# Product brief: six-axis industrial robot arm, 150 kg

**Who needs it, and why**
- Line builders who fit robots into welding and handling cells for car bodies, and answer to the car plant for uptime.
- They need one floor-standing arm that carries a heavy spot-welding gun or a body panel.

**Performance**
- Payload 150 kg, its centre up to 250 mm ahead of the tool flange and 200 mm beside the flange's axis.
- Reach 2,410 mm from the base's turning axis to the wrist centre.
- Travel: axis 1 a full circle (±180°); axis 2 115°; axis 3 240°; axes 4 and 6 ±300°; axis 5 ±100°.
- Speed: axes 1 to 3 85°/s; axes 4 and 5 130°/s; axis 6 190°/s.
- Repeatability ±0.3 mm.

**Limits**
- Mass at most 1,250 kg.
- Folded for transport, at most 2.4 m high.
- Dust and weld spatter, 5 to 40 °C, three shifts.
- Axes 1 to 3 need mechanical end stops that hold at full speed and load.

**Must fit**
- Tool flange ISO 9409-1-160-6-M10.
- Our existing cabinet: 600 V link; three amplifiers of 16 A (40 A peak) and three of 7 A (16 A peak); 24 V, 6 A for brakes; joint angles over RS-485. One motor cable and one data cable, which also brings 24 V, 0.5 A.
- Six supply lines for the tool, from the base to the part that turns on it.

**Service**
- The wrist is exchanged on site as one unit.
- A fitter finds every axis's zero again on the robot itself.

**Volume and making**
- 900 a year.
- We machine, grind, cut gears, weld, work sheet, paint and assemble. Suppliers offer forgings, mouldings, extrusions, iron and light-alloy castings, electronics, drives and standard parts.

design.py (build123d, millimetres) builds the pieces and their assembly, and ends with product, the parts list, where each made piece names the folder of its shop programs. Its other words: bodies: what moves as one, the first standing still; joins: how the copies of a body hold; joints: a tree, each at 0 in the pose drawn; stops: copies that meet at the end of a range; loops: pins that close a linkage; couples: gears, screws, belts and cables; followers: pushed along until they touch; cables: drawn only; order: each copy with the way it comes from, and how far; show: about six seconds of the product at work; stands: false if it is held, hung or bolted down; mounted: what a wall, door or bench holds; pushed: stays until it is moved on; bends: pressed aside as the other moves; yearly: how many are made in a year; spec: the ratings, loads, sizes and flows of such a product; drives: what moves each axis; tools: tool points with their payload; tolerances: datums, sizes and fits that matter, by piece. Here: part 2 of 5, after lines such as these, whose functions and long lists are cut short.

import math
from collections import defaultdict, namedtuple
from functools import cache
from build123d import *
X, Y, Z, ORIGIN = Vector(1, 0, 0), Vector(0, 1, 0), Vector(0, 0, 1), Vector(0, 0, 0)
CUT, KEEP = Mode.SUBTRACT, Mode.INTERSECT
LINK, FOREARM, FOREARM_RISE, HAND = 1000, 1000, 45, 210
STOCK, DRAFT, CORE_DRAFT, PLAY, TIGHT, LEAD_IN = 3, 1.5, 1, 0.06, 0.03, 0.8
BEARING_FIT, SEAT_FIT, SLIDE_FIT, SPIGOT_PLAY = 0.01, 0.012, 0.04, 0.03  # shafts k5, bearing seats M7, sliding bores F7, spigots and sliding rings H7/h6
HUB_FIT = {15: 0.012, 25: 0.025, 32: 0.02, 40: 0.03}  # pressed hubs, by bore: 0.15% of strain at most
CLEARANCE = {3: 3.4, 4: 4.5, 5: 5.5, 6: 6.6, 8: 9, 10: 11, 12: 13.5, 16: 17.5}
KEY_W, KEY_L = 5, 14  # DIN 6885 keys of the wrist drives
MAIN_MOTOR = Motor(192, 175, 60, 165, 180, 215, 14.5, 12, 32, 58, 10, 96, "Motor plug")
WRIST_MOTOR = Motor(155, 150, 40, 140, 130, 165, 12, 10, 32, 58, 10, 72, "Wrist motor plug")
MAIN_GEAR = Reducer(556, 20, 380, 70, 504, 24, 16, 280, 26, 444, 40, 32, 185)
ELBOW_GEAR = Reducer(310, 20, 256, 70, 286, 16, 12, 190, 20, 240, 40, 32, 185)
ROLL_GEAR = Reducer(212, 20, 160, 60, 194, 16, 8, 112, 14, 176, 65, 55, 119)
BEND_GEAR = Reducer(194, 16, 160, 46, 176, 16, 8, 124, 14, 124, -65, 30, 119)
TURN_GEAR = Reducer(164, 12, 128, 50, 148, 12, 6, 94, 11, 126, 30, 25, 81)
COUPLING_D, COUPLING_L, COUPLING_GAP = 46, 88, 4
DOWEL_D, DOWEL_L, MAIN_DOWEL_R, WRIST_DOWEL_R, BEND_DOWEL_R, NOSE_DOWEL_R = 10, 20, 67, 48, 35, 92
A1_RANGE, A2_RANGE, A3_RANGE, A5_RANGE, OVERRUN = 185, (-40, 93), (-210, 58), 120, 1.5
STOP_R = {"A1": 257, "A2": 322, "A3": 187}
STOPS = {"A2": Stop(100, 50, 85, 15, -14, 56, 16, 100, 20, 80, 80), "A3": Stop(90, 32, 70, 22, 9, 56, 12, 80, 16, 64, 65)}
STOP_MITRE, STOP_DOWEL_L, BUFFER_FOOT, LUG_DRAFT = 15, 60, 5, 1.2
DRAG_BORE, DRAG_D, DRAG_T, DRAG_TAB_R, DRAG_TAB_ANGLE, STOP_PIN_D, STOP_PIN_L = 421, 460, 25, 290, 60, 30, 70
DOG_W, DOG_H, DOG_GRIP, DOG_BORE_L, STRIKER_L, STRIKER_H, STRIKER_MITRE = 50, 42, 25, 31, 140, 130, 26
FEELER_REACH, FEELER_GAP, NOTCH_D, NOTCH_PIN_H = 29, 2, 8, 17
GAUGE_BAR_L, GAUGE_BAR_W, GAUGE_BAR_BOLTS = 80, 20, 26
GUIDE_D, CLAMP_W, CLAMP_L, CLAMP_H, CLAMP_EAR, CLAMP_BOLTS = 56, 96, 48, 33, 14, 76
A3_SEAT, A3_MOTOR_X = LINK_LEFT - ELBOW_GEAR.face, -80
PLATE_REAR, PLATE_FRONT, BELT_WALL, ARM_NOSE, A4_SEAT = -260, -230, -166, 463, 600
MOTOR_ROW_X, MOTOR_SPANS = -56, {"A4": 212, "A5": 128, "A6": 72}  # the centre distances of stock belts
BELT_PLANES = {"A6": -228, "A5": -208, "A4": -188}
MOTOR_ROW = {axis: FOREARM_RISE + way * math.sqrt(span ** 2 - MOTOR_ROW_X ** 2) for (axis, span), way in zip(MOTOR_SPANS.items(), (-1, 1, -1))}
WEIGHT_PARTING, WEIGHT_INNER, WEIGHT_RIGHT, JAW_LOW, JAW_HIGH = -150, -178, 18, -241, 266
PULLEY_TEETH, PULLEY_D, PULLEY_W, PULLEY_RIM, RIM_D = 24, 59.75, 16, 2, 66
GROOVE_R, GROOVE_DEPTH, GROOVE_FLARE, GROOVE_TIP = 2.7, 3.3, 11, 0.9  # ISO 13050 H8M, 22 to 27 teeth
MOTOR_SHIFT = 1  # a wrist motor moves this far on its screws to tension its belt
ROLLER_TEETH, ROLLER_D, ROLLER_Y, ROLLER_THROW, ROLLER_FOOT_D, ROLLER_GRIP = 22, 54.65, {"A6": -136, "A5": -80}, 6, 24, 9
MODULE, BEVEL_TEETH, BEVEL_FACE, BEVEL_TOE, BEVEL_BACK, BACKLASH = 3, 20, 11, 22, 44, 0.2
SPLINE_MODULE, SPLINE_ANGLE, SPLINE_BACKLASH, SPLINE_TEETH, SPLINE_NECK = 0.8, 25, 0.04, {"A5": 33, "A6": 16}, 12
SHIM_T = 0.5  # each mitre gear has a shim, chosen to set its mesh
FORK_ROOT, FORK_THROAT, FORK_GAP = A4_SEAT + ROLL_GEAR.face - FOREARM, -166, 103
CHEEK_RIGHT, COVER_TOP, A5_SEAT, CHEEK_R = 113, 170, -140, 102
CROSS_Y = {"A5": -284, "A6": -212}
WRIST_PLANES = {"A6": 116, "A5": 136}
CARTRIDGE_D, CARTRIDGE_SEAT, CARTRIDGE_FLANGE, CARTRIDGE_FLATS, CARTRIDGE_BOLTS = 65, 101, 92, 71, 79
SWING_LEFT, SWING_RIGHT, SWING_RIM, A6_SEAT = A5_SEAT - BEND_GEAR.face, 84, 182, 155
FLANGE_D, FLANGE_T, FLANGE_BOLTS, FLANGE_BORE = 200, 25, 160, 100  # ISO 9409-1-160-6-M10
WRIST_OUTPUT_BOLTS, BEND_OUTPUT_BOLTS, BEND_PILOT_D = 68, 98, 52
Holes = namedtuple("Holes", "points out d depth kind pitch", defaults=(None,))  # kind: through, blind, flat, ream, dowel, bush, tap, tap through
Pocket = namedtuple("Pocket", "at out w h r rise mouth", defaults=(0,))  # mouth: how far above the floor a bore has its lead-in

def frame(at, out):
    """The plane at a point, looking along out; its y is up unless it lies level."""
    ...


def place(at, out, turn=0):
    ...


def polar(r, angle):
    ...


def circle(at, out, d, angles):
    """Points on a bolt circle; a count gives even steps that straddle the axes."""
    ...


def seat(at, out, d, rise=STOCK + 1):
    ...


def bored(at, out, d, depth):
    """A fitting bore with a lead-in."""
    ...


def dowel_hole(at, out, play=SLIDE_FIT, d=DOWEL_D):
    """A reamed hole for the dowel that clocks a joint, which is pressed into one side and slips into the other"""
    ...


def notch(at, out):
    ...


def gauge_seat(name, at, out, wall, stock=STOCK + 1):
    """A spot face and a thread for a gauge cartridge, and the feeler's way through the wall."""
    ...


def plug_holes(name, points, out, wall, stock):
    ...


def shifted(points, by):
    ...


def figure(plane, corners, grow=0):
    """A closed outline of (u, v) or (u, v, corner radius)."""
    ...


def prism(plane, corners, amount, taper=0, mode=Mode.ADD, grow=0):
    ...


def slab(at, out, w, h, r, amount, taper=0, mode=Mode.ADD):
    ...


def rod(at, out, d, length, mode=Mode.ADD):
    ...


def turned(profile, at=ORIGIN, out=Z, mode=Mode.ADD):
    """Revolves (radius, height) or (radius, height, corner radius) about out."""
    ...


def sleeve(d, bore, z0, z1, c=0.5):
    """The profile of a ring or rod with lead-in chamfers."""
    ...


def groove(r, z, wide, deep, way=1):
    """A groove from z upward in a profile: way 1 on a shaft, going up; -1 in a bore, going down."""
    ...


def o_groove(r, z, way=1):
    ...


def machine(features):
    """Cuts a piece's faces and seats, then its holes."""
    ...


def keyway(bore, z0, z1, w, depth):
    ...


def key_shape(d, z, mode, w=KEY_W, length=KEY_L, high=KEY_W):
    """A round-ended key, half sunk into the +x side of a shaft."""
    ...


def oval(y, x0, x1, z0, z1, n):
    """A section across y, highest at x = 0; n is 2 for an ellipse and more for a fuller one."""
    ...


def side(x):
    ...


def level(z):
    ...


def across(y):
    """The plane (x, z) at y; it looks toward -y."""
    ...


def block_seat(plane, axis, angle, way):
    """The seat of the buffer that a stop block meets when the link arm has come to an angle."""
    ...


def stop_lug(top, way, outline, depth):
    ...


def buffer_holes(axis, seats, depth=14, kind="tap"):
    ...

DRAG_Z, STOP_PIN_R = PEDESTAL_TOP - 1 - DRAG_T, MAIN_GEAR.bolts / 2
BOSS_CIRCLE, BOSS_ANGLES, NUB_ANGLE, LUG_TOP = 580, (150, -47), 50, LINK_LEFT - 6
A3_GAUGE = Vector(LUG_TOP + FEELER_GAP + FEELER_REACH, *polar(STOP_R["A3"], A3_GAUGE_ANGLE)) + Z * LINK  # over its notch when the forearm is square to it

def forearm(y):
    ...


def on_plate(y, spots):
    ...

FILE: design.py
# y, left, right, bottom, top, fullness
ARM_ROWS = [(-160, -100, 62, -150, 250, 3), (0, -104, 92, -132, 226, 2.8), (150, -104, 104, -104, 198, 2.5), (310, -110, 110, -80, 174, 2.15), (ARM_NOSE + STOCK, -114, 114, -69, 159, 2)]
PLATE_OUTLINE = [(-142, -292, 40), (52, -292, 40), (52, 346, 30), (-142, 346, 30)]
PLATE_BOLTS = [(41, -215), (41, -80), (41, 130), (41, 245), (-70, -268), (-70, 320)]
PLATE_DOWELS = [(14, -266), (22, 320)]
REAR_BOLTS, FRONT_BOLTS = [(-30, -268), (-30, 305)], [(-106, -266), (-106, 305)]
MOTOR_SPOTS = [(MOTOR_ROW_X, z) for z in MOTOR_ROW.values()]
ARM_CLAMP, ARM_CLAMP_SLANT, ARM_PAD, ARM_POST = Vector(106, 231, 98), 45, Vector(112, 312, 88), Vector(0, 285, 226)
SLEEVE_CLIPS = [Vector(x, -116, 246) for x in (18, -18)]
ARM_SPOT, EAR_FRONT = Vector(52, -200, -235), -185
A3_BUFFERS = [block_seat(side(LUG_TOP), "A3", 270 + end, way) for end, way in zip(A3_RANGE, (-1, 1))]
# Through this window the three belts are led onto their pulleys, and their tension is measured
WINDOW_AT, WINDOW_W, WINDOW_H, LID_W, LID_H, LID_R = Vector(54, -201, 25), 38, 150, 54, 182, 8
LID_SCREWS = [(u * (LID_W / 2 - 10), v * (LID_H / 2 - 8)) for u in (-1, 1) for v in (-1, 1)]
TUBE_BEARING = BELT_WALL + 1
KEEPERS = circle(forearm(TUBE_BEARING), -Y, 86, (90, 270))  # two washers keep the A4 tube's bearing in its seat
NOSE_DOWEL = dowel_hole(forearm(ARM_NOSE) + Z * NOSE_DOWEL_R, Y, 0)

ARM = {
    "rear face": Pocket(Vector(-45, PLATE_FRONT, 22), -Y, 230, 690, 40, STOCK + 1),
    "plate bolts": Holes(on_plate(PLATE_FRONT, PLATE_BOLTS), -Y, 10, 22, "tap"),
    "plate dowels": Holes(on_plate(PLATE_FRONT, PLATE_DOWELS), -Y, 10, EAR_FRONT - PLATE_FRONT, "ream"),
    "weight threads": Holes(on_plate(PLATE_FRONT, REAR_BOLTS), -Y, 16, EAR_FRONT - PLATE_FRONT, "tap through"),
    "weight bolts": Holes(on_plate(PLATE_FRONT, FRONT_BOLTS), -Y, CLEARANCE[16], EAR_FRONT - PLATE_FRONT, "through"),
    **{f"weight bolt flat {k + 1}": Pocket(at + X * 15, -X, 24, 46, 8, 52) for k, at in enumerate(on_plate(EAR_FRONT + 10, FRONT_BOLTS))},
    "tube bearing": bored(forearm(TUBE_BEARING + 12), -Y, 72 + SPIGOT_PLAY, 13),
    "keeper faces": Holes(shifted(KEEPERS, -Y), -Y, 20, 1, "flat"),
    "keeper screws": Holes(KEEPERS, -Y, 6, 10, "tap"),
    "tube way": seat(forearm(BELT_WALL + 22), -Y, 65, 10),
    "nose face": seat(forearm(ARM_NOSE), Y, 240),
    "nose pilot": bored(forearm(ARM_NOSE - 7), Y, 100, 7),
    "nose bolts": Holes(circle(forearm(ARM_NOSE), Y, 134, 12), Y, 12, 22, "tap through"),
    "nose dowel": NOSE_DOWEL,
    "A3 flange seat": bored((A3_SEAT, 0, 0), X, ELBOW_GEAR.flange, LUG_TOP - A3_SEAT),
    "A3 ring bolts": Holes(circle((A3_SEAT, 0, 0), X, ELBOW_GEAR.bolts, ELBOW_GEAR.count), X, 12, 24, "tap"),
    "A3 motor face": Pocket(Vector(A3_MOTOR_X, 0, 0), -X, 200, 200, 20, 28),
    "A3 motor bore": bored((A3_MOTOR_X + 6, 0, 0), -X, MAIN_MOTOR.spigot, 6),
    "A3 motor bolts": Holes(circle((A3_MOTOR_X, 0, 0), -X, MAIN_MOTOR.bolts, 4), -X, 12, 20, "tap through"),
    "clamp pad": seat(ARM_CLAMP, X, 110),
    "clamp bolts": Holes(circle(ARM_CLAMP, X, CLAMP_BOLTS, (ARM_CLAMP_SLANT, ARM_CLAMP_SLANT + 180)), X, 8, 26, "tap"),
    "accessory faces": Holes([ARM_PAD + Vector(3, 0, s * 42) for s in (-1, 1)], X, 26, 3, "flat"),
    "upper accessory thread": Holes([ARM_PAD + Z * 42], X, 10, 16, "tap"),
    "lower accessory thread": Holes([ARM_PAD - Z * 42], X, 10, 17, "tap through"),
    "post thread": Holes([ARM_POST], Z, 12, 24, "tap"),
    "clip threads": Holes(SLEEVE_CLIPS, Z, 8, 24, "tap through"),
    "spot face": Holes([ARM_SPOT + X * 4], X, 26, 4, "flat"),
    "spot thread": Holes([ARM_SPOT], X, 10, 16, "tap"),
    "A3 notch": notch((LUG_TOP, A3_GAUGE.Y, A3_GAUGE.Z - LINK), X),
    "lid screws": Holes([WINDOW_AT + Vector(0, *s) for s in LID_SCREWS], X, 5, 10, "tap"),
    **{f"grease plug way {k + 1}": Holes([X * (A3_SEAT + ELBOW_GEAR.flange_t / 2) + way * 168], way, 17, 14, "through") for k, way in enumerate((Z, -Z))},
    **buffer_holes("A3", A3_BUFFERS, 25, "tap through"),
}


@cache
def arm_belt_case():
    with BuildPart() as p:
        prism(across(PLATE_FRONT - STOCK), [(-142, -292, 40), (54, -292, 40), (54, 346, 30), (-142, 346, 30)], -90)
        prism(side(-150), [(-240, -310), (EAR_FRONT, -310), (EAR_FRONT, -248, 20), (-148, -195, 30), (-148, 235, 30), (EAR_FRONT, 286, 20), (EAR_FRONT, 350), (-240, 350)], 220, mode=KEEP)
        prism(level(-235), [(-150, -222), (-112, -214, 10), (-102, -140), (-150, -140)], 490, mode=CUT)
    return p.part


@cache
def arm_body():
    with BuildPart() as p:
        loft([oval(*row) for row in ARM_ROWS])
        turned([(0, -40), (120, -40), (171, 0), (166, LUG_TOP, 4), (0, LUG_TOP)], ORIGIN, X)
        slab(ORIGIN, -X, 224, 224, 30, -A3_MOTOR_X + STOCK, 2)
        slab((0, ARM_CLAMP.Y, ARM_CLAMP.Z), X, 116, 116, 58, ARM_CLAMP.X + STOCK, 2)
        slab((0, ARM_PAD.Y, ARM_PAD.Z), X, 48, 132, 23, ARM_PAD.X + 2, 2)
        for top, way in A3_BUFFERS:
            stop_lug(top, way, [(-34, -14), (-20, 0, 8), (15, 0), (7, 12, 6), (-23, 44), (-48, 30)], LUG_TOP)
        for way in (X, -X):
            slab(ARM_POST - Z * 40, way, 62, 80, 10, 24, 2)
            slab((0, SLEEVE_CLIPS[0].Y, SLEEVE_CLIPS[0].Z - 11.8), way, 28, 24, 5, 30, 1)
    return p.part


@cache
def arm_rooms():
    """The hollow of the forearm and elbow, and the belt case"""
    with BuildPart() as tube:
        loft([oval(y, x0 + 13, x1 - 13, z0 + 13, z1 - 13, n) for y, x0, x1, z0, z1, n in ARM_ROWS])
        prism(level(-200), [(-60, BELT_WALL + 20), (120, BELT_WALL + 20), (120, ARM_NOSE - 22), (-120, ARM_NOSE - 22), (-120, 150), (-60, 114)], 500, mode=KEEP)
        turned([(0, 10), (154, 10, 10), (152, 85), (131, 105), (131, A3_SEAT + STOCK), (152, A3_SEAT + STOCK), (152, LUG_TOP), (148, 220), (0, 220)], ORIGIN, X)
        slab((A3_MOTOR_X + 20, 0, 0), X, 180, 180, 20, 80)
        turned([(0, 0), (84, 0), (84, 110), (80, 150), (0, 150)], ORIGIN, -X)
        rod(forearm(400), Y, 90, 150)
    with BuildPart() as case:
        prism(across(BELT_WALL), [(-95, -205, 30), (-15, -205, 20), (28, -60, 40), (28, 0), (41, 25), (41, 70), (28, 95), (28, 232, 20), (-95, 232, 30)], 120)
        prism(across(EAR_FRONT - 5), [(-94, -240, 12), (24, -240, 12), (24, 280, 12), (-94, 280, 12)], 90)
        rod(forearm(BELT_WALL - 1), Y, 58, 22)
        slab(WINDOW_AT + X * 10, -X, WINDOW_W, WINDOW_H, 10, 50)
    return [tube.part, case.part]


@cache
def arm_casting():
    with BuildPart() as p:
        add(arm_body())
        add(arm_belt_case())
        for room in arm_rooms():
            add(room, mode=CUT)
    return p.part


def make_arm():
    with BuildPart() as p:
        add(arm_casting())
        machine(ARM)
    return p.part


PLATE_T, PULLEY_WAY_D = PLATE_FRONT - PLATE_REAR, 96  # a pulley enters its belt 15 off centre, with the belt slack
# The A6 shaft's fixed bearing: a keeper holds its outer ring, a circlip and a distance ring its inner one
KEEPER_T, KEEPER_L, KEEPER_W, KEEPER_BORE, KEEPER_BOLTS = 2, 92, 42, 30, 80
KEEPER_TURN = math.degrees(math.atan2(MOTOR_ROW["A6"] - FOREARM_RISE, -MOTOR_ROW_X)) + 90  # its screws lie each side of the belt
A6_BEARING_AT, KEEPER_SEAT = PLATE_FRONT - KEEPER_T - 11, forearm(PLATE_FRONT - KEEPER_T)
BUSH_D, BUSH_L, BUSH_PLAY = 22, 24, 0.5  # two dowel bushes round the rear bolts carry the counterweight while its bolts are out
MOTOR_PLATE = {
    **{f"spigot recess {k + 1}": seat(p, -Y, WRIST_MOTOR.spigot + 2 * MOTOR_SHIFT, 4) for k, p in enumerate(on_plate(PLATE_REAR + 4, MOTOR_SPOTS))},
    **{f"pulley way {k + 1}": seat(p, -Y, PULLEY_WAY_D, PLATE_T - 3.5) for k, p in enumerate(on_plate(PLATE_FRONT + 0.5, MOTOR_SPOTS))},
    "motor bolts": Holes([q for p in on_plate(PLATE_REAR, MOTOR_SPOTS) for q in circle(p, -Y, WRIST_MOTOR.bolts, 4)], -Y, 10, 16, "tap"),
    "counterbores": Holes(on_plate(PLATE_REAR, PLATE_BOLTS), -Y, 17, 13, "flat"),
    "plate bolts": Holes(on_plate(PLATE_FRONT, PLATE_BOLTS), Y, CLEARANCE[10], PLATE_T - 13, "through"),
    "dowels": Holes(on_plate(PLATE_REAR, PLATE_DOWELS), -Y, DOWEL_D + SLIDE_FIT, PLATE_T, "ream"),
    "rear weight bolts": Holes(on_plate(PLATE_REAR, REAR_BOLTS), -Y, CLEARANCE[16], PLATE_T, "through"),
    "front weight bolts": Holes(on_plate(PLATE_REAR, FRONT_BOLTS), -Y, CLEARANCE[16], PLATE_T, "through"),
    "bushes": Holes(on_plate(PLATE_REAR, REAR_BOLTS), -Y, BUSH_D, BUSH_L / 2, "bush"),
    "keeper recess": seat(KEEPER_SEAT, Y, KEEPER_L + 2, KEEPER_T),
    "keeper screws": Holes(circle(KEEPER_SEAT, Y, KEEPER_BOLTS, (KEEPER_TURN, KEEPER_TURN + 180)), Y, 5, 12, "tap"),
    "shaft bearing": bored(forearm(A6_BEARING_AT), Y, 35 - SEAT_FIT, 11),
    "shaft relief": seat(forearm(A6_BEARING_AT - 3.5), Y, 24, 3.5),
}


def make_motor_plate():
    with BuildPart() as p:
        prism(across(PLATE_FRONT), PLATE_OUTLINE, PLATE_T)
        machine(MOTOR_PLATE)
    return p.part


KEEPER_HOLES = [(0, 0, KEEPER_BORE), *[(s * KEEPER_BOLTS / 2, 0, CLEARANCE[5]) for s in (-1, 1)]]


def bearing_keeper_outline():
    with BuildSketch() as sketch:
        SlotOverall(KEEPER_L, KEEPER_W)
    return sketch.sketch


def make_bearing_keeper():
    with BuildPart() as p:
        extrude(bearing_keeper_outline(), KEEPER_T)
        for x, y, d in KEEPER_HOLES:
            rod((x, y, 0), Z, d, KEEPER_T, CUT)
    return p.part


PLUG_WAY_W, PLUG_WAY_DEEP, PLUG_WAY_L = 100, 20, 215  # a channel beside each wrist motor, in which its plugs are drawn off
COUNTERWEIGHT = {
    "bushes": Holes(on_plate(PLATE_REAR, REAR_BOLTS), Y, BUSH_D + BUSH_PLAY, BUSH_L / 2 + 1, "bush"),
    "lifting thread": Holes([Vector(WEIGHT_PARTING, -415, 382)], Z, 16, 34, "tap through"),  # for an eye bolt over the centre of mass
    "pads": Holes(on_plate(PLATE_REAR + 0.3, REAR_BOLTS + FRONT_BOLTS), Y, 42, 0.3, "flat"),
    "threads": Holes(on_plate(PLATE_REAR, FRONT_BOLTS), Y, 16, 32, "tap"),
    "bolts": Holes(on_plate(PLATE_REAR, REAR_BOLTS), Y, CLEARANCE[16], 136, "through"),
    "bolt faces": Holes(on_plate(PLATE_REAR - 137, REAR_BOLTS), -Y, 26, 2, "flat"),
    "lifting holes": Holes([Vector(x, -596, 12) for x in (-198, -236)], -Y, 20, 28, "blind"),
}
WEIGHT_POCKETS = [
    ([(-204, 272), (-126, 290), (-126, 329), (-86, 329), (-86, 292), (-66, 292), (-66, 329), (-20, 329), (-20, 342), (-190, 352)], 230),
    ([(-206, -236), (-128, -262), (-128, -286), (-192, -274)], 270),
    ([(-86, -260), (-66, -260), (-66, -283), (-86, -286)], 270),
]

# x, slant, top, bottom, inset of the back
WEIGHT_LEFT_ROWS = [(WEIGHT_PARTING, 0, 384, -324, 0), (-190, 0.01, 374, -310, 2), (-213, 0.07, 364, -294, 6), (-227, 0.13, 353, -275, 14), (-235, 0.17, 339, -256, 27), (-238, 0.18, 320, -236, 44)]
WEIGHT_RIGHT_ROWS = [(WEIGHT_PARTING, 0, 384, -324, 0), (-90, 0, 380, -321, 2.5), (-35, 0, 370, -314, 7), (0, 0, 353, -304, 14), (WEIGHT_RIGHT, 0, 330, -292, 25)]


def weight_outline(x, slant, top, bottom, inset):
    """The counterweight seen from the side; its left face slants out toward the back."""
    plane, root = Plane((x, 0, 0), x_dir=Vector(slant, 1, 0), z_dir=Vector(1, -slant, 0)), PLATE_REAR - 1
    plane = Plane(plane.origin + Vector(0, root, 0) - plane.x_dir * root + X * slant * 145, x_dir=plane.x_dir, z_dir=plane.z_dir)
    return figure(plane, [(root, top - 10, 12), (-486 + inset * 0.7, top, 90 - inset), (-618 + inset, 30, 720 - inset), (-558 + inset, bottom, 70 - inset), (root, bottom + 24, 12)])


@cache
def counterweight_body():
    with BuildPart() as p:
        for rows in (WEIGHT_LEFT_ROWS, WEIGHT_RIGHT_ROWS):
            loft([weight_outline(*row) for row in rows])
        for at in COUNTERWEIGHT["pads"].points:
            rod(at, -Y, 36, 6)
    return p.part


@cache
def counterweight_rooms():
    """The bay for the motors, the wells for two bolts, and the cored pockets."""
    with BuildPart() as p:
        prism(across(-240), [(WEIGHT_INNER, JAW_LOW, 12), (30, JAW_LOW - 5), (30, JAW_HIGH + 5), (WEIGHT_INNER, JAW_HIGH, 12)], 400)
        for z in MOTOR_ROW.values():
            half = [(WEIGHT_INNER + 2, PLUG_WAY_W / 2), (WEIGHT_INNER - PLUG_WAY_DEEP, PLUG_WAY_W / 2 - 8, 12)]
            prism(across(-240), [(x, z + s * v, *r) for s in (1, -1) for x, v, *r in half[::s]], PLUG_WAY_L)
        for outline, depth in WEIGHT_POCKETS:
            prism(across(-240), [(*c, 4) for c in outline], depth)
        dish = Plane((WEIGHT_INNER, -360, 0), x_dir=(0.18, 1, 0), z_dir=(1, -0.18, 0))
        prism(dish, [(10, -222), (-178, -222, 30), (-224, 25, 300), (-146, 250, 30), (10, 250)], 45)
        for at in on_plate(PLATE_REAR, REAR_BOLTS):
            slab(at + Vector(-4, -137, -math.copysign(30, at.Z)), -Y, 52, 100, 22, 200)
    return p.part


@cache
def counterweight_casting():
    with BuildPart() as p:
        add(counterweight_body())
        add(counterweight_rooms(), mode=CUT)
    return p.part


def make_counterweight():
    with BuildPart() as p:
        add(counterweight_casting())
        machine(COUNTERWEIGHT)
    return p.part


# ---------------------------------------------------------------- wrist castings

NOSE_L = A4_SEAT - ARM_NOSE
NOSE_HOLLOW = [(80, NOSE_L - 24), (92, NOSE_L - 26), (98, NOSE_L - 32), (99, 29), (93, 20 + STOCK), (80, 20 + STOCK)]
WRIST_HOUSING_PROFILE = [(40, -5), (49.4, -5), (50 - PLAY / 2, -4.4), (50 - PLAY / 2, 0), (113, 0), (114, 1), (108, NOSE_L - 1), (107, NOSE_L), (81, NOSE_L), (80, NOSE_L - 1), *NOSE_HOLLOW, (80, 20), (40, 20)]
GAUGE_BAR_AT = Vector(80, 0, 52)
HOLDER_AT, HOLDER_W, HOLDER_BOLTS = Vector(107, 0, NOSE_L), 25, (-10, -42)  # A4 is zeroed at half a turn
WRIST_HOUSING = {
    "nose bolts": Holes(circle(ORIGIN, -Z, 134, 12), -Z, CLEARANCE[12], 20, "through"),
    "ring bolts": Holes(circle((0, 0, NOSE_L), Z, ROLL_GEAR.bolts, ROLL_GEAR.count), Z, 8, 18, "tap"),
    "dowel": dowel_hole(Y * NOSE_DOWEL_R, -Z),
    **plug_holes("leak plug", [Vector(0, -108, 62)], -Y, 12, 5),
    "holder flat": Pocket(HOLDER_AT - Z * 22, X, 60, 72, 8, 5),
    "front holder bolt": Holes([HOLDER_AT + Z * HOLDER_BOLTS[0]], X, 6, 12, "tap"),
    "rear holder bolt": Holes([HOLDER_AT + Z * HOLDER_BOLTS[1]], X, 6, 10, "tap through"),
}


def make_wrist_housing():
    with BuildPart() as p:
        turned(WRIST_HOUSING_PROFILE)
        machine(WRIST_HOUSING)
    return p.part


COVER_BOLTS = [(y, s * z) for y, z in ((-298, 61), (-238, 66), (-160, 72), (-82, 78), (0, 84), (68, 50)) for s in (-1, 1)]
FORK_BOLTS = [s * a for a in (45, 75, 105, 135) for s in (-1, 1)]

CARTRIDGE_Y, CARTRIDGE_ANGLES = [*CROSS_Y.values(), 0], (60, 120, 240, 300)
GEAR_COVER_BOLTS, GEAR_COVER_H = 181, 36
ROLLERS = {axis: Vector(CHEEK_RIGHT, y, s * ((PULLEY_D - ROLLER_D) / 2 + ROLLER_THROW)) for (axis, y), s in zip(ROLLER_Y.items(), (1, -1))}
COVER_DOWELS, COVER_DOWEL_D = [Vector(CHEEK_RIGHT, -268, 63), Vector(CHEEK_RIGHT, -41, -81)], 6
CARTRIDGE_FLOOR, THROAT_WALL = CARTRIDGE_SEAT - SHIM_T, 11
A5_NOTCH_PIN = Vector(-FORK_GAP - 11, CHEEK_R - 1, 0)
# The hand's barrel meets a pad on the throat's upper or lower bevel
PAD_L, PAD_W, PAD_T, PAD_BOLTS, PAD_GRIP, PAD_AT = 90, 20, 8, 70, 3, (158, 106.5)
PADS = [Rot(0, turn, 0) * Rot(A5_RANGE + OVERRUN, 0, 0) * place((0, *PAD_AT), -Z) for turn in (0, 180)]

WRIST_FORK = {
    "root face": seat((0, FORK_ROOT, 0), -Y, 200),
    "root pilot": bored((0, FORK_ROOT + 24, 0), -Y, 72, 24),
    "root bolts": Holes(circle((0, FORK_ROOT, 0), -Y, 124, FORK_BOLTS), -Y, CLEARANCE[10], 24, "through"),
    "root dowel": dowel_hole((0, FORK_ROOT, -WRIST_DOWEL_R), -Y),
    "driver ways": Holes(circle((0, FORK_THROAT + 1, 0), Y, 124, FORK_BOLTS), Y, 17, FORK_THROAT - FORK_ROOT - 19, "flat"),
    "pinion pad": seat((0, FORK_THROAT, 0), Y, CARTRIDGE_FLANGE + 6),
    "pinion bore": bored((0, FORK_THROAT - THROAT_WALL - 0.5, 0), Y, CARTRIDGE_D, THROAT_WALL + 0.5),
    "pinion bolts": Holes(circle((0, FORK_THROAT, 0), Y, CARTRIDGE_BOLTS, [a + 90 for a in CARTRIDGE_ANGLES]), Y, 5, THROAT_WALL, "tap through"),
    "cover face": Pocket(Vector(CHEEK_RIGHT, -120, 0), X, 450, 210, 40, STOCK + 1),
    "cartridge pocket": Pocket(Vector(CARTRIDGE_FLOOR, sum(CROSS_Y.values()) / 2, 0), X, 145, 96, 22, CHEEK_RIGHT - CARTRIDGE_FLOOR),
    "trunnion pocket": seat((CARTRIDGE_FLOOR, 0, 0), X, 94, CHEEK_RIGHT - CARTRIDGE_FLOOR),
    **{f"cartridge bore {k + 1}": bored((x, y, 0), X, CARTRIDGE_D, CARTRIDGE_FLOOR - x) for k, (x, y) in enumerate(zip((22, 70, 87), CARTRIDGE_Y))},
    "cartridge bolts": Holes([p for y in CROSS_Y.values() for p in circle((CARTRIDGE_FLOOR, y, 0), X, CARTRIDGE_BOLTS, CARTRIDGE_ANGLES)], X, 5, 9, "tap"),
    "trunnion bolts": Holes(circle(X * CARTRIDGE_FLOOR, X, CARTRIDGE_BOLTS, CARTRIDGE_ANGLES), X, 5, 13, "tap through"),
    "roller screws": Holes(list(ROLLERS.values()), X, 8, 13, "tap through"),
    **{f"cover dowel {k + 1}": dowel_hole(at, X, 0, COVER_DOWEL_D) for k, at in enumerate(COVER_DOWELS)},
    "rear cover bolts": Holes([Vector(CHEEK_RIGHT, y, z) for y, z in COVER_BOLTS[:6]], X, 5, 10, "tap"),
    "front cover bolts": Holes([Vector(CHEEK_RIGHT, y, z) for y, z in COVER_BOLTS[6:]], X, 5, 12, "tap through"),
    "reducer face": seat((A5_SEAT, 0, 0), -X, 2 * CHEEK_R + 6),
    "reducer bore": bored((-FORK_GAP + 1, 0, 0), -X, BEND_GEAR.body, -A5_SEAT - FORK_GAP + 1),
    "ring bolts": Holes(circle((A5_SEAT, 0, 0), -X, BEND_GEAR.bolts, BEND_GEAR.count), -X, BEND_GEAR.screw, 26, "tap"),
    "notch pin flat": Pocket(Vector(1 - FORK_GAP, A5_NOTCH_PIN.Y + 12, 0), -X, 24, 76, 10, -A5_SEAT - FORK_GAP + 1),
    "notch pin": Holes([A5_NOTCH_PIN], Y, 8, 13, "tap"),
    **plug_holes("oil plugs", [Vector(0, y, -87) for y in (-270, -225)], -Z, 14, 5),  # fill and drain
    **{f"pad screws {k + 1}": Holes([q.from_local_coords((s * PAD_BOLTS / 2, 0)) for s in (-1, 1)], q.z_dir, 5, 9, "tap") for k, q in enumerate(map(Plane, PADS))},
}


def cheek_outline(x, inset=0):
    """The right cheek and its cover, seen from the side."""
    with BuildSketch(side(x)) as sketch:
        with BuildLine():
            front, rear, end = 93 - inset, 68 - inset, FORK_ROOT + 3 + inset * 0.3
            edge = FilletPolyline((0, front), (end, rear), (end, -rear), (0, -front), radius=36 - inset * 0.4)
            ThreePointArc(edge @ 0, (front, 0), edge @ 1)
        make_face()
    return sketch.sketch


@cache
def wrist_fork_body():
    with BuildPart() as p:
        loft([oval(FORK_ROOT - STOCK, -90, 90, -90, 90, 2), oval(-280, -98, 96, -89, 89, 2.2), oval(-215, -122, 104, -90, 90, 2.8), oval(FORK_THROAT + 6, -136, 108, -91, 91, 3.4)])
        loft([cheek_outline(0, -8), cheek_outline(CHEEK_RIGHT + STOCK)], ruled=True)
        with BuildSketch(side(0)):
            with BuildLine():
                edge = FilletPolyline((0, CHEEK_R + 4), (-200, 78), (-200, -78), (0, -CHEEK_R - 4), radius=60)
                ThreePointArc(edge @ 0, (CHEEK_R + 4, 0), edge @ 1)
            make_face()
        extrude(amount=STOCK - A5_SEAT, dir=-X, taper=DRAFT)
    return p.part


@cache
def wrist_fork_rooms():
    with BuildPart() as gap:
        prism(level(-140), [(-FORK_GAP, 140), (-FORK_GAP, FORK_THROAT, 30), (FORK_GAP - 2, FORK_THROAT, 30), (FORK_GAP - 2, 140)], 280)
        turned([(0, 88), (52, 88), (60, FORK_GAP), (0, FORK_GAP)], ORIGIN, X, CUT)
        rod((0, FORK_THROAT, 0), Y, CARTRIDGE_FLANGE + 4, STOCK, CUT)
        for pad in PADS:
            prism(Plane(pad), [(-80, -40), (80, -40), (80, 40), (-80, 40)], 20)
        turned([(0, -180), (73, -180), (BEND_GEAR.body / 2 - STOCK, A5_SEAT - STOCK), (BEND_GEAR.body / 2 - STOCK, 0), (29, 0), (29, CHEEK_RIGHT + STOCK), (26, 150), (0, 150)], ORIGIN, X)
    with BuildPart() as chamber:
        turned([(0, -400), (32, -400), (32, FORK_ROOT + 22), (74, FORK_ROOT + 22, 6), (74, FORK_THROAT - THROAT_WALL, 6), (0, FORK_THROAT - THROAT_WALL)], ORIGIN, Y)
        loft([oval(-290, -78, 20, -50, 50, 2.2), oval(-215, -108, 20, -70, 70, 2.8), oval(FORK_THROAT - THROAT_WALL, -122, 20, -72, 72, 3.4)])
        prism(side(0), [(FORK_ROOT + 22, -56, 8), (FORK_THROAT - THROAT_WALL, -66, 8), (FORK_THROAT - THROAT_WALL, 66, 8), (FORK_ROOT + 22, 56, 8)], 76)
        for pad in PADS:
            prism(Plane(pad), [(-130, -40), (80, -40), (80, 40), (-130, 40)], -16, mode=CUT)
        rod((0, FORK_THROAT + STOCK, 0), -Y, CARTRIDGE_D - 2 * STOCK, 20)
        for y in CROSS_Y.values():
            rod((30, y, 0), X, CARTRIDGE_D - 2 * STOCK, 80)
        slab((CARTRIDGE_SEAT + 2, sum(CROSS_Y.values()) / 2, 0), X, 141, 92, 20, 40, 2)
    return [gap.part, chamber.part]


@cache
def wrist_fork_casting():
    with BuildPart() as p:
        add(wrist_fork_body())
        for room in wrist_fork_rooms():
            add(room, mode=CUT)
    return p.part


def make_wrist_fork():
    with BuildPart() as p:
        add(wrist_fork_casting())
        machine(WRIST_FORK)
    return p.part


A5_GAUGE = A5_NOTCH_PIN + Y * (NOTCH_PIN_H + FEELER_GAP + FEELER_REACH)  # over its notch when the hand is in line
A6_GAUGE, GAUGE_EAR = Vector(TURN_GEAR.output / 2 + FEELER_GAP + FEELER_REACH, A6_SEAT + 18, 0), FEELER_REACH - 2
INPUT_BEARING_AT, INPUT_WALL = BEVEL_BACK + SHIM_T, 60
SWING_HOUSING = {
    "reducer face": seat((SWING_LEFT, 0, 0), -X, 132, 14),
    "reducer pilot": bored((SWING_LEFT + 25, 0, 0), -X, BEND_PILOT_D, 25),
    "output bolts": Holes(circle((SWING_LEFT, 0, 0), -X, BEND_OUTPUT_BOLTS, 12), -X, 12, 24, "tap through"),
    "output dowel": dowel_hole((SWING_LEFT, -BEND_DOWEL_R, 0), -X, 0),
    "bearing face": seat((SWING_RIGHT, 0, 0), X, 124, 6),
    "bearing seat": bored((SWING_RIGHT - 18, 0, 0), X, 85 - SEAT_FIT, 18),
    "gear way": seat((SWING_RIGHT - 25, 0, 0), X, 78, 7),
    "flange seat": seat((0, A6_SEAT, 0), Y, TURN_GEAR.flange + 4, SWING_RIM - A6_SEAT + 1),
    "reducer bore": bored((0, A6_SEAT - 30, 0), Y, TURN_GEAR.body, 30),
    "ring bolts": Holes(circle((0, A6_SEAT, 0), Y, TURN_GEAR.bolts, TURN_GEAR.count), Y, 6, 15, "tap"),
    "input bearing": bored((0, INPUT_BEARING_AT, 0), Y, 68 + SPIGOT_PLAY, INPUT_WALL - INPUT_BEARING_AT),
    "input way": seat((0, 36, 0), Y, 65, INPUT_BEARING_AT - 36),  # the A6 reducer goes in and out with its gear on
    **plug_holes("oil plugs", [Vector(x, -73, 0) for x in (-25, 25)], -Y, 12, 5),  # fill and drain
    **gauge_seat("A5 gauge", A5_GAUGE, Y, GAUGE_EAR),
    **gauge_seat("A6 gauge", A6_GAUGE, X, 11, 0),
    "side pad": Pocket(Vector(A6_GAUGE.X, 155, 0), X, 80, 90, 10, 9),
    "side pad threads": Holes([Vector(A6_GAUGE.X, 140, s * 24) for s in (-1, 1)], X, 6, 10, "tap"),
}


@cache
def swing_housing_body():
    with BuildPart() as p:
        turned([(0, SWING_LEFT - STOCK - 2), (76, SWING_LEFT - STOCK, 10), (76, SWING_RIGHT + STOCK, 12), (0, SWING_RIGHT + STOCK + 2)], ORIGIN, X)
        turned([(0, 5), (70, 5), (76, 45, 60), (97, 105, 40), (99, SWING_RIM - 1, 2), (0, SWING_RIM + 1)], ORIGIN, Y)
        slab(A5_GAUGE + Vector(8, -GAUGE_EAR, 0), Y, 42, 26, 8, GAUGE_EAR + STOCK)
    return p.part


@cache
def swing_housing_room():
    with BuildPart() as p:
        rod((SWING_LEFT + 24, 0, 0), X, 124, SWING_RIGHT - SWING_LEFT - 48)
        prism(level(-70), [(-60, 55), (-41, 55), (-41, 37), (70, 37), (70, 70), (-60, 70)], 140, mode=CUT)
        rod(ORIGIN, X, 72, 140)
        rod(ORIGIN, -X, BEND_PILOT_D - 2 * STOCK, 130)
        turned([(0, INPUT_WALL), (63, INPUT_WALL, 8), (82, 108, 10), (82, 126, 6), (61, 126), (61, A6_SEAT + STOCK), (81, A6_SEAT + STOCK), (81, 300), (0, 300)], ORIGIN, Y)
        rod(ORIGIN, Y, 59, INPUT_WALL + 1)
    return p.part


@cache
def swing_housing_casting():
    with BuildPart() as p:
        add(swing_housing_body())
        add(swing_housing_room(), mode=CUT)
    return p.part


def make_swing_housing():
    with BuildPart() as p:
        add(swing_housing_casting())
        machine(SWING_HOUSING)
    return p.part


COVER_PLUG, COVER_BEARING = Vector(COVER_TOP - 2, -80, 0), WRIST_PLANES["A5"] + PULLEY_W + 2
BELT_COVER = {
    "joint face": Pocket(Vector(CHEEK_RIGHT, -120, 0), -X, 450, 210, 40, STOCK + 1),
    "bolts": Holes([Vector(CHEEK_RIGHT, y, z) for y, z in COVER_BOLTS], -X, CLEARANCE[5], 13, "through"),
    "shaft bearing": bored((COVER_BEARING + 11, 0, 0), -X, 35 + SPIGOT_PLAY, 11),
    "shaft relief": seat((COVER_BEARING + 12, 0, 0), -X, 28, 1),
    **{f"dowel {k + 1}": dowel_hole(at, -X, d=COVER_DOWEL_D) for k, at in enumerate(COVER_DOWELS)},
    "scallops": Holes([Vector(COVER_TOP, y, z) + Vector(0, max(y, 0), z).normalized() * 6 for y, z in COVER_BOLTS], X, 23, COVER_TOP - CHEEK_RIGHT - 12, "flat"),
    "plug face": seat(COVER_PLUG, X, 64, 3),
    "plug": Holes([COVER_PLUG], X, 16, 12, "tap through", 1.5),
}


@cache
def belt_cover_body():
    with BuildPart() as p:
        loft([cheek_outline(x, inset) for x, inset in ((CHEEK_RIGHT - STOCK, -0.5), (131, 2), (152, 9), (164, 20), (COVER_TOP, 34))])
    return p.part


@cache
def belt_cover_room():
    with BuildPart() as p:
        loft([cheek_outline(CHEEK_RIGHT - 10, 16), cheek_outline(146, 19), cheek_outline(COVER_TOP - 9, 30)], ruled=True)
        turned([(0, COVER_BEARING), (25, COVER_BEARING), (27, COVER_TOP), (0, COVER_TOP)], ORIGIN, X, CUT)
        turned([(0, -12), (16, -12), (19, 0), (0, 0)], COVER_PLUG, X, CUT)
    return p.part


@cache
def belt_cover_casting():
    with BuildPart() as p:
        add(belt_cover_body())
        add(belt_cover_room(), mode=CUT)
    return p.part


def make_belt_cover():
    with BuildPart() as p:
        add(belt_cover_casting())
        machine(BELT_COVER)
    return p.part


GEAR_COVER_GRIP, GEAR_COVER_GAP, GEAR_COVER_BORE = 8, 0.5, BEND_GEAR.flange + 0.6  # it lies on the A5 reducer's flange, and its skirt hides this
GEAR_COVER = {
    "skirt face": seat(Z * GEAR_COVER_GAP, -Z, 2 * CHEEK_R + 10),
    "flange seat": seat(Z * BEND_GEAR.flange_t, -Z, GEAR_COVER_BORE, BEND_GEAR.flange_t),
    "bolts": Holes(circle(Z * (BEND_GEAR.flange_t + GEAR_COVER_GRIP), Z, GEAR_COVER_BOLTS, 8), Z, CLEARANCE[5], GEAR_COVER_GRIP, "through"),
    "scallops": Holes(circle(Z * GEAR_COVER_H, Z, GEAR_COVER_BOLTS + 12, 8), Z, 23, GEAR_COVER_H - BEND_GEAR.flange_t - GEAR_COVER_GRIP, "flat"),
}
GEAR_COVER_OUTSIDE = [(0, -STOCK), (CHEEK_R, -STOCK), (CHEEK_R - 1, GEAR_COVER_H - 4, 14), (0, GEAR_COVER_H)]
GEAR_COVER_INSIDE = [(0, -30), (93, -30), (94.5, -STOCK), (94, BEND_GEAR.flange_t - STOCK), (79, BEND_GEAR.flange_t - STOCK), (78.5, 24, 4), (0, 28)]


@cache
def gear_cover_casting():
    with BuildPart() as p:
        turned(GEAR_COVER_OUTSIDE)
        turned(GEAR_COVER_INSIDE, mode=CUT)
    return p.part


def make_gear_cover():
    with BuildPart() as p:
        add(gear_cover_casting())
        machine(GEAR_COVER)
    return p.part


# ---------------------------------------------------------------- shafts, pulleys and gears

# The coupling is shrunk and keyed onto both shafts. The reducer's input has no bearing of its own: the motor carries it.
COUPLING_BORE = MAIN_MOTOR.shaft - HUB_FIT[MAIN_MOTOR.shaft]
COUPLING_PROFILE = sleeve(COUPLING_D, COUPLING_BORE, 0, COUPLING_L, 1)
MOTOR_KEYWAY, KEYWAY = 3.3, 2.7


def make_coupling():
    with BuildPart() as p:
        turned(COUPLING_PROFILE)
        keyway(MAIN_MOTOR.shaft, 0, COUPLING_L, MAIN_MOTOR.key, MOTOR_KEYWAY)
    return p.part


def spline_d(axis, addendum=1):
    return round(SPLINE_MODULE * (SPLINE_TEETH[axis] + 2 * addendum), 2)


def spline_outline(axis, root, tip, backlash=0):
    """The corners of an involute spline; root and tip in modules from its pitch circle."""
    teeth, pitch, involute = SPLINE_TEETH[axis], spline_d(axis, 0), lambda a: math.tan(a) - a
    base, half = pitch * math.cos(math.radians(SPLINE_ANGLE)), math.pi / 2 / teeth - backlash / pitch + involute(math.radians(SPLINE_ANGLE))
    flank = [(d / 2, math.degrees(half - involute(math.acos(min(base / d, 1))))) for d in (spline_d(axis, root), pitch, spline_d(axis, tip))]
    return [polar(r, 360 * k / teeth + s * a) for k in range(teeth) for s in (-1, 1) for r, a in flank[::-s]]


def stepped(start, steps, lead=0.5):
    """The outside of a shaft or hub from start; steps: (diameter, up to). Its ends and the edges of its seats have lead-ins."""
    points, sizes = [], [0, *[d for d, _ in steps], 0]
    for before, (d, end), after in zip(sizes, steps, sizes[2:]):
        r, (first, second) = d / 2, (lead * (d - other > 3.9) for other in (before, after))
        points += [(r - first, start), (r, start + first), (r, end - second), (r - second, end)]
        start = end
    return list(dict.fromkeys(points))


def journal(d):
    return d + BEARING_FIT


CIRCLIPS = {15: (14.3, 19.5, 1), 25: (23.9, 30, 1.2), 35: (33, 41, 1.5), 47: (49.5, 41, 1.75)}  # DIN 471 and 472, by seat: groove, free edge, thickness


def clipped(d, z):
    """The steps of a journal up to the far side of a circlip's groove at z."""
    return [(journal(d), z), (CIRCLIPS[d][0], z + CIRCLIPS[d][2])]


# pockets: (diameter, from an end, to); spline: its axis and length; lead: its chamfers
Shaft = namedtuple("Shaft", "bore start steps keys pockets spline lead end_screw", defaults=((), None, 0.5, None))
GEAR_KEY, PULLEY_L, CARTRIDGE_TOP, SEAL_LAND = (BEVEL_TOE + BEVEL_BACK) / 2, PULLEY_W + PULLEY_RIM, 112, 30
APEX = {axis: FOREARM + y for axis, y in CROSS_Y.items()}
# A needle bearing in the A5 tube steadies the A6 shaft, and lifts its whirling speed from 1,600 to over 3,800 rpm.
STEADY_AT, STEADY_D, STEADY_W, A5_TUBE_END, A6_SHAFT_END = 450, 21, 16, APEX["A5"] - 36, APEX["A6"] + 56
IN_CARTRIDGE = [(journal(25), BEVEL_BACK + 12), (SEAL_LAND, CARTRIDGE_TOP - 12)]


def splined_end(axis, d, end, length):
    """A shaft's last steps: the hob's run-out and the spline that plugs into the wrist."""
    return [(d, end - length - SPLINE_NECK), (spline_d(axis, -1.375), end - length), (spline_d(axis), end)]


def cross_shaft(axis):
    plane = WRIST_PLANES[axis]
    return Shaft(0, BEVEL_TOE, [*IN_CARTRIDGE, (journal(25), plane + PULLEY_L - 0.2)], ((25, plane + 7), (25, GEAR_KEY)), end_screw=6)


SHAFTS = {
    "A4 drive tube": Shaft(32, BELT_PLANES["A4"] + 13, [(journal(40), TUBE_BEARING + 17), (42, A4_SEAT - 62), (journal(40), A4_SEAT + 12)], ((40, TUBE_BEARING + 1), (40, A4_SEAT - 20))),
    "A5 drive tube": Shaft(17, BELT_PLANES["A5"], [(journal(25), BELT_PLANES["A4"] + 12), *splined_end("A5", 29, A5_TUBE_END, 36)], ((25, BELT_PLANES["A5"] + 10),),
                           ((STEADY_D + 0.5, A5_TUBE_END, STEADY_AT + STEADY_W + 2), (STEADY_D - 0.02, A5_TUBE_END, STEADY_AT)), ("A5", 36)),
    "A6 drive shaft": Shaft(0, A6_BEARING_AT - 2.5, [*clipped(15, A6_BEARING_AT - 1), *clipped(15, BELT_PLANES["A6"] + PULLEY_L), *splined_end("A6", journal(15), A6_SHAFT_END, 32)], ((15, BELT_PLANES["A6"] + 9),),
                            spline=("A6", 32), lead=0.1),  # hardened where needles and seal run
    "Long cross shaft": cross_shaft("A5"),
    "Short cross shaft": cross_shaft("A6"),
    "Through shaft": Shaft(0, -105, [*clipped(15, WRIST_PLANES["A5"] - PULLEY_RIM - 1), (journal(15), COVER_BEARING + 11)], ((15, WRIST_PLANES["A5"] + 7), (15, -90))),
    "Idler shaft": Shaft(17, BEVEL_TOE, [*IN_CARTRIDGE, (journal(25), WRIST_PLANES["A6"] + PULLEY_W)], ((25, WRIST_PLANES["A6"] + 6), (25, GEAR_KEY + 2)), ((21, BEVEL_TOE, BEVEL_TOE + 3),)),
}


def shaft_profile(s):
    return [*stepped(s.start, s.steps, s.lead), (s.bore / 2, s.steps[-1][1]), (s.bore / 2, s.start)]


def shaft_holes(s):
    holes = {f"pocket {k + 1}": Holes([Z * end], Z * math.copysign(1, end - to), d, abs(end - to), ("blind", "dowel")[k] if s.spline else "flat") for k, (d, end, to) in enumerate(s.pockets)}
    return {**holes, **({"end screw": Holes([Z * s.steps[-1][1]], Z, s.end_screw, 16, "tap")} if s.end_screw else {})}


def make_spacer(d, bore, length):
    with BuildPart() as p:
        rod(ORIGIN, Z, d, length)
        rod(ORIGIN, Z, bore, length, CUT)
    return p.part


def make_shaft(name):
    s = SHAFTS[name]
    with BuildPart() as p:
        turned(shaft_profile(s))
        machine(shaft_holes(s))
        for d, z in s.keys:
            key_shape(d, z, CUT)
        if s.spline:
            axis, length = s.spline
            with BuildSketch(level(s.steps[-1][1])):
                Circle(spline_d(axis))
                Polygon(*spline_outline(axis, -1.25, 1.1, SPLINE_BACKLASH), align=None, mode=CUT)
            extrude(amount=-length, mode=CUT)
    return p.part


# A pulley's rim lies at z = 0 to 2, under its teeth. under, over: the steps of its hubs; nest: a bearing's seat in its top
Pulley = namedtuple("Pulley", "bore fit start under over nest", defaults=(0, (), (), None))
PULLEYS = {
    "Pulley 15": Pulley(15, -HUB_FIT[15]),
    "Pulley 25": Pulley(25, -HUB_FIT[25], -2, [(31, 0)]),
    "Pulley 40": Pulley(40, -HUB_FIT[40], -22, [(journal(50), -5), (56, 0)], nest=(47 - SEAT_FIT, 12)),
    "Cross pulley": Pulley(25, SLIDE_FIT, over=[(30, PULLEY_L + WRIST_PLANES["A6"] - CARTRIDGE_TOP)]),
    **{f"{axis} motor pulley": Pulley(WRIST_MOTOR.shaft, -HUB_FIT[WRIST_MOTOR.shaft], PLATE_REAR + COUPLING_GAP + PULLEY_RIM - y, [(48, 0)]) for axis, y in BELT_PLANES.items()},
}


def pulley_profile(wheel):
    outside, b = stepped(wheel.start, [*wheel.under, (RIM_D, PULLEY_RIM), (PULLEY_D, PULLEY_L), *wheel.over]), (wheel.bore + wheel.fit) / 2
    top, (mouth, deep) = outside[-1][1], wheel.nest or (2 * b, 0)
    nest = [(mouth / 2, top - deep), (b, top - deep)] if deep else []
    return [*outside, (mouth / 2 + 0.5, top), (mouth / 2, top - 0.5), *nest, (b, wheel.start + 0.5), (b + 0.5, wheel.start)]


def pulley_keyway(wheel):
    sizes = (WRIST_MOTOR.key, MOTOR_KEYWAY) if wheel.bore == WRIST_MOTOR.shaft else (KEY_W, KEYWAY)
    return wheel.bore, wheel.start, max(z for _, z in pulley_profile(wheel)), *sizes


def groove_flank(d):
    """One side of a tooth gap that opens toward +x: the centres of its root and tip arcs, and the normal of the flared flank between them."""
    root, along, normal = X * (d / 2 - GROOVE_DEPTH + GROOVE_R), Vector(*polar(1, GROOVE_FLARE)), Vector(*polar(1, GROOVE_FLARE + 90))
    start = root + normal * (GROOVE_R + GROOVE_TIP)
    return root, start + along * (math.sqrt((d / 2 - GROOVE_TIP) ** 2 - start.dot(normal) ** 2) - start.dot(along)), normal


def tooth_gaps(at, d, teeth, first=0):
    root, tip, normal = groove_flank(d)
    out = tip.normalized()
    flank = [root + normal * GROOVE_R, tip - normal * GROOVE_TIP, tip + (out - normal).normalized() * GROOVE_TIP, tip + out.rotate(Axis.Z, -8) * GROOVE_TIP]
    flank.append(flank[-1] + out)
    with BuildSketch(mode=Mode.PRIVATE) as gap:
        with BuildLine():
            sides = [[(q.X, s * q.Y) for q in flank] for s in (-1, 1)]
            for foot, *round_tip, clear in sides:
                Line(foot, round_tip[0])
                ThreePointArc(*round_tip)
                Line(round_tip[-1], clear)
            ThreePointArc(sides[0][0], (root.X - GROOVE_R, 0), sides[1][0])
            Line(sides[0][-1], sides[1][-1])
        make_face()
    with BuildSketch(frame(at, Z)) as sketch:
        with PolarLocations(0, teeth, first):
            add(gap.sketch)
    extrude(sketch.sketch, PULLEY_W, dir=Z, mode=CUT)


def make_pulley(name):
    with BuildPart() as p:
        turned(pulley_profile(PULLEYS[name]))
        tooth_gaps(Z * PULLEY_RIM, PULLEY_D, PULLEY_TEETH)
        keyway(*pulley_keyway(PULLEYS[name]))
    return p.part


BEVEL_R = MODULE * BEVEL_TEETH / 2
CONE = BEVEL_R * math.sqrt(2)
TOE_SCALE = 1 - BEVEL_FACE / CONE


def on_back_cone(rise, aside=0):
    """A point at the heel of a mitre gear whose apex is the origin: rise above the pitch cone, aside from the gap's middle."""
    return Vector(BEVEL_R + rise / math.sqrt(2), aside, BEVEL_R - rise / math.sqrt(2))


def bevel_flank():
    """One flank of a tooth gap at the heel, root to tip: the 20 degree involute of the equivalent spur gear."""
    base, involute = CONE * math.cos(math.radians(20)), lambda a: math.tan(a) - a
    half = (math.pi * MODULE / 2 + BACKLASH) / 2 / CONE - involute(math.radians(20))
    radii = [CONE + MODULE * k for k in (-1.3, -0.7, -0.35, 0, 0.35, 0.7, 1.3)]
    angles = [half + involute(math.acos(min(base / r, 1))) for r in radii]
    return [on_back_cone(r * math.cos(a) - CONE, r * math.sin(a)) for r, a in zip(radii, angles)]


# The two pinions that the forearm's shafts plug into run on hubs of their own. hub: its steps; nose: a seal's seat round the A6 shaft
Gear = namedtuple("Gear", "bore shoulder hub spline nose", defaults=((), None, None))
PINION_HUB = {"A5": (35, 20, 80), "A6": (25, 16, 64)}  # diameter, width of its bearing, end
PINION_STEPS = {axis: [*clipped(d, BEVEL_BACK + wide), (journal(d), end)] for axis, (d, wide, end) in PINION_HUB.items()}
GEARS = {
    "Mitre gear 15": Gear(spline_d("A6", -0.5), 32, PINION_STEPS["A6"], "A6"),
    "Mitre gear 25": Gear(25 - HUB_FIT[25], 32),
    "Mitre gear 29": Gear(spline_d("A5", -0.5), 42, PINION_STEPS["A5"], "A5", (30, 7)),
}


def bevel_profile(gear):
    tip, root, b, r = on_back_cone(MODULE), on_back_cone(-1.9 * MODULE), gear.bore / 2, gear.shoulder / 2
    toe, (mouth, deep) = tip * TOE_SCALE, gear.nose or (gear.bore, 0)
    hub = [(gear.hub[0][0] / 2, BEVEL_BACK), *stepped(BEVEL_BACK, gear.hub)[2:]] if gear.hub else []
    end, nose = hub[-1][1] if hub else BEVEL_BACK, [(b, BEVEL_TOE + deep), (mouth / 2, BEVEL_TOE + deep)] if deep else []
    return [*nose, (mouth / 2, BEVEL_TOE + 0.5), (mouth / 2 + 0.5, BEVEL_TOE), (toe.X - 3, BEVEL_TOE), (toe.X - 0.5, toe.Z), (toe.X, toe.Z), (tip.X, tip.Z), (root.X, root.Z),
            (r + 3, root.Z), (r + 3, BEVEL_BACK - 3), (r, BEVEL_BACK), *hub, (b + 0.5, end), (b, end - 0.5)]


def spline_hole(axis):
    return spline_outline(axis, -0.6, 1.15)


def make_mitre_gear(name):
    gear, flank = GEARS[name], bevel_flank()
    gap = [*flank, *[Vector(q.X, -q.Y, q.Z) for q in flank[::-1]]]
    with BuildPart() as p:
        turned(bevel_profile(gear))
        cutter = loft([Face(Wire.make_polygon([q * k for q in gap])) for k in (0.55, 1.1)], ruled=True, mode=Mode.PRIVATE)
        with PolarLocations(0, BEVEL_TEETH):
            add(cutter, mode=CUT)
        if gear.spline:
            prism(level(BEVEL_TOE), spline_hole(gear.spline), gear.hub[-1][1] - BEVEL_TOE, mode=CUT)
        else:
            keyway(round(gear.bore), BEVEL_TOE, BEVEL_BACK, KEY_W, KEYWAY)
    return p.part


CARTRIDGE_T, RING_R, CARTRIDGE_R, CARTRIDGE_SEAL = 6, (47 - SEAT_FIT) / 2, (CARTRIDGE_D - SPIGOT_PLAY) / 2, BEVEL_BACK + 22
PINION_SEAT, PINION_TOP, RING_UNDER_FLANGE = FORK_THROAT - CROSS_Y["A6"] + SHIM_T, 72, 4.5


def cartridge_outside(start, flange, top):
    return [(CARTRIDGE_R - 1, start), (CARTRIDGE_R, start + 2), *o_groove(CARTRIDGE_R, flange - RING_UNDER_FLANGE), (CARTRIDGE_R, flange),
            (CARTRIDGE_FLANGE / 2, flange), (CARTRIDGE_FLANGE / 2, flange + CARTRIDGE_T), (29, flange + CARTRIDGE_T), (29, top), (RING_R + 0.5, top), (RING_R, top - 0.5)]


CARTRIDGES = {
    "Bearing cartridge": (CARTRIDGE_SEAT, [
        (RING_R + 0.5, BEVEL_BACK), *cartridge_outside(BEVEL_BACK, CARTRIDGE_SEAT, CARTRIDGE_TOP), (RING_R, CARTRIDGE_TOP - 12), (19, CARTRIDGE_TOP - 12),
        (19, CARTRIDGE_SEAL), (21, CARTRIDGE_SEAL), (21, BEVEL_BACK + 12), (RING_R, BEVEL_BACK + 12), (RING_R, BEVEL_BACK + 0.5)]),
    "Pinion cartridge": (PINION_SEAT, [
        (20.5, PINION_SEAT - 10.5), *cartridge_outside(PINION_SEAT - 10.5, PINION_SEAT, PINION_TOP),
        *groove(RING_R, BEVEL_BACK + PINION_HUB["A6"][1], CIRCLIPS[47][2], CIRCLIPS[47][0] / 2 - RING_R, -1), (RING_R, BEVEL_BACK), (20.5, BEVEL_BACK)]),
}


def cartridge_bolts(flange):
    return Holes(circle(Z * (flange + CARTRIDGE_T), Z, CARTRIDGE_BOLTS, CARTRIDGE_ANGLES), Z, CLEARANCE[5], CARTRIDGE_T, "through")


def make_cartridge(name):
    flange, profile = CARTRIDGES[name]
    with BuildPart() as p:
        turned(profile)
        slab(ORIGIN, Z, CARTRIDGE_FLATS, 200, 0, 200, mode=KEEP)
        machine({"bolts": cartridge_bolts(flange)})
    return p.part


SHIM_HOLES = [(0, 0, CARTRIDGE_D + 0.5), *[(q.X, q.Y, CLEARANCE[5]) for q in cartridge_bolts(0).points]]


def cartridge_shim_outline():
    with BuildSketch() as sketch:
        Circle(CARTRIDGE_FLANGE / 2)
        Rectangle(CARTRIDGE_FLATS, 200, mode=KEEP)
    return sketch.sketch


def make_cartridge_shim():
    with BuildPart() as p:
        extrude(cartridge_shim_outline(), SHIM_T)
        for x, y, d in SHIM_HOLES:
            rod((x, y, 0), Z, d, SHIM_T, CUT)
    return p.part


TOOL_FLANGE_PROFILE = [
    (23.5, 0), (FLANGE_D / 2 - 1, 0), (FLANGE_D / 2, 1), (FLANGE_D / 2, FLANGE_T - 1), (FLANGE_D / 2 - 1, FLANGE_T), (FLANGE_BORE / 2 + 1, FLANGE_T),
    (FLANGE_BORE / 2, FLANGE_T - 1), (FLANGE_BORE / 2, FLANGE_T - 8), (23, FLANGE_T - 8), (23, 0.5)]
TOOL_FLANGE = {
    "tool bolts": Holes(circle(Z * FLANGE_T, Z, FLANGE_BOLTS, 6), Z, 10, FLANGE_T, "tap through"),
    "tool dowel": Holes(circle(Z * FLANGE_T, Z, FLANGE_BOLTS, (0,)), Z, 10, FLANGE_T, "ream"),
    "output dowel": dowel_hole(Y * WRIST_DOWEL_R, -Z),
    "counterbores": Holes(circle(Z * (FLANGE_T - 8), Z, WRIST_OUTPUT_BOLTS, 8), Z, 17, 10, "flat"),
    "output bolts": Holes(circle(Z * (FLANGE_T - 18), Z, WRIST_OUTPUT_BOLTS, 8), Z, CLEARANCE[10], FLANGE_T - 18, "through"),
}


def make_turned(profile, features=None):
    with BuildPart() as p:
        turned(profile)
        machine(features or {})
    return p.part


def make_tool_flange():
    return make_turned(TOOL_FLANGE_PROFILE, TOOL_FLANGE)


# ---------------------------------------------------------------- gauges and stops

GAUGE_STUD_L, GAUGE_HEAD, GAUGE_FLOOR, FEELER_D, FEELER_TOP, E_CLIP_D, E_CLIP_T = 10.5, 14, 2, 3, 13, 2.3, 0.6
GAUGE_STUD = [(3, -GAUGE_STUD_L), (4, 1 - GAUGE_STUD_L), (4, -2.5), (3, -2.5), (3, 0)]
GAUGE_PROFILE = [(0, -GAUGE_STUD_L), *GAUGE_STUD, (11, 0), (11, GAUGE_HEAD - 1), (10, GAUGE_HEAD), (0, GAUGE_HEAD)]
GAUGE = {
    "probe seat": Holes([Z * GAUGE_HEAD], Z, 8, GAUGE_HEAD - GAUGE_FLOOR, "flat"),
    "feeler guide": Holes([Z * GAUGE_FLOOR], Z, FEELER_D + SPIGOT_PLAY, GAUGE_FLOOR + GAUGE_STUD_L, "ream"),
    "spanner holes": Holes(circle(Z * GAUGE_HEAD, Z, 15, 2), Z, 3, 4, "blind"),
}
E_CLIPS_AT = (-GAUGE_STUD_L - E_CLIP_T, FEELER_TOP - 2.5)  # a spring under the upper clip lifts the feeler clear
FEELER_PROFILE = [
    (0, -FEELER_REACH), (0.3, -FEELER_REACH), (FEELER_D / 2, 1.2 - FEELER_REACH), *[q for z in E_CLIPS_AT for q in groove(FEELER_D / 2, z, E_CLIP_T, (FEELER_D - E_CLIP_D) / 2)],
    (FEELER_D / 2, FEELER_TOP - 0.3), (FEELER_D / 2 - 0.3, FEELER_TOP), (0, FEELER_TOP)]
NOTCH_PIN_PROFILE = [(0, -GAUGE_STUD_L), *GAUGE_STUD, (7, 0), (7, NOTCH_PIN_H - 1), (6, NOTCH_PIN_H), (0, NOTCH_PIN_H)]
NOTCH_PIN = {"notch": notch(Z * NOTCH_PIN_H, Z), "tommy hole": Holes([Vector(7, 0, NOTCH_PIN_H / 2)], X, 4, 14, "through")}
GAUGE_BAR = {
    "counterbores": Holes([Vector(s * GAUGE_BAR_BOLTS / 2, 0, GAUGE_BAR_W) for s in (-1, 1)], Z, 11, 6.5, "flat"),
    "bolts": Holes([Vector(s * GAUGE_BAR_BOLTS / 2, 0, GAUGE_BAR_W - 6.5) for s in (-1, 1)], Z, CLEARANCE[6], GAUGE_BAR_W - 6.5, "through"),
    "notch": notch(Z * GAUGE_BAR_W, Z),
}
HOLDER_ENDS, A4_GAUGE = (HOLDER_BOLTS[1] - 10, GAUGE_BAR_AT.Z + 12), Vector(0, GAUGE_BAR_AT.Z, HOLDER_W)

GAUGE_HOLDER = {"bolts": Holes([Vector(0, y, HOLDER_W) for y in HOLDER_BOLTS], Z, CLEARANCE[6], HOLDER_W, "through"), **gauge_seat("A4 gauge", A4_GAUGE, Z, HOLDER_W, 0)}
STOP_HOLES = {axis: {
    "counterbores": Holes([Vector(s * stop.bolts / 2, 0, stop.h) for s in (-1, 1)], Z, 1.5 * stop.screw + 2, stop.h - grip, "flat"),
    "bolts": Holes([Vector(s * stop.bolts / 2, 0, grip) for s in (-1, 1)], Z, CLEARANCE[stop.screw], grip, "through"),
    "dowel": Holes([ORIGIN], -Z, stop.dowel + SLIDE_FIT, STOP_DOWEL_L / 2 + 1, "dowel"),  # blind: it shuts the pin in
} for axis, stop in STOPS.items() for grip in [stop.h - stop.screw - 1]}
DOG_BOLTS = circle((0, -STOP_R["A1"], DOG_GRIP), Z, MAIN_GEAR.bolts, [90 + s * 180 / MAIN_GEAR.count for s in (-1, 1)])  # two of the A1 reducer's ring of screws
STOP_DOG = {
    "counterbores": Holes(shifted(DOG_BOLTS, Z * (DOG_H - DOG_GRIP)), Z, 26, DOG_H - DOG_GRIP, "flat"),
    "bolts": Holes(DOG_BOLTS, Z, CLEARANCE[16], DOG_GRIP, "through"),
    "pin bore": bored((0, STOP_PIN_R - STOP_R["A1"], DOG_BORE_L), -Z, STOP_PIN_D + SLIDE_FIT, DOG_BORE_L),  # blind, so that it shuts the pin in
}
DOG_L = 2 * STOP_R["A1"] * math.tan(math.radians(STOP_MITRE))  # its ends are radial, as the tab's are


def make_gauge_cartridge():
    return make_turned(GAUGE_PROFILE, GAUGE)


def make_feeler():
    return make_turned(FEELER_PROFILE)


def make_notch_pin():
    return make_turned(NOTCH_PIN_PROFILE, NOTCH_PIN)
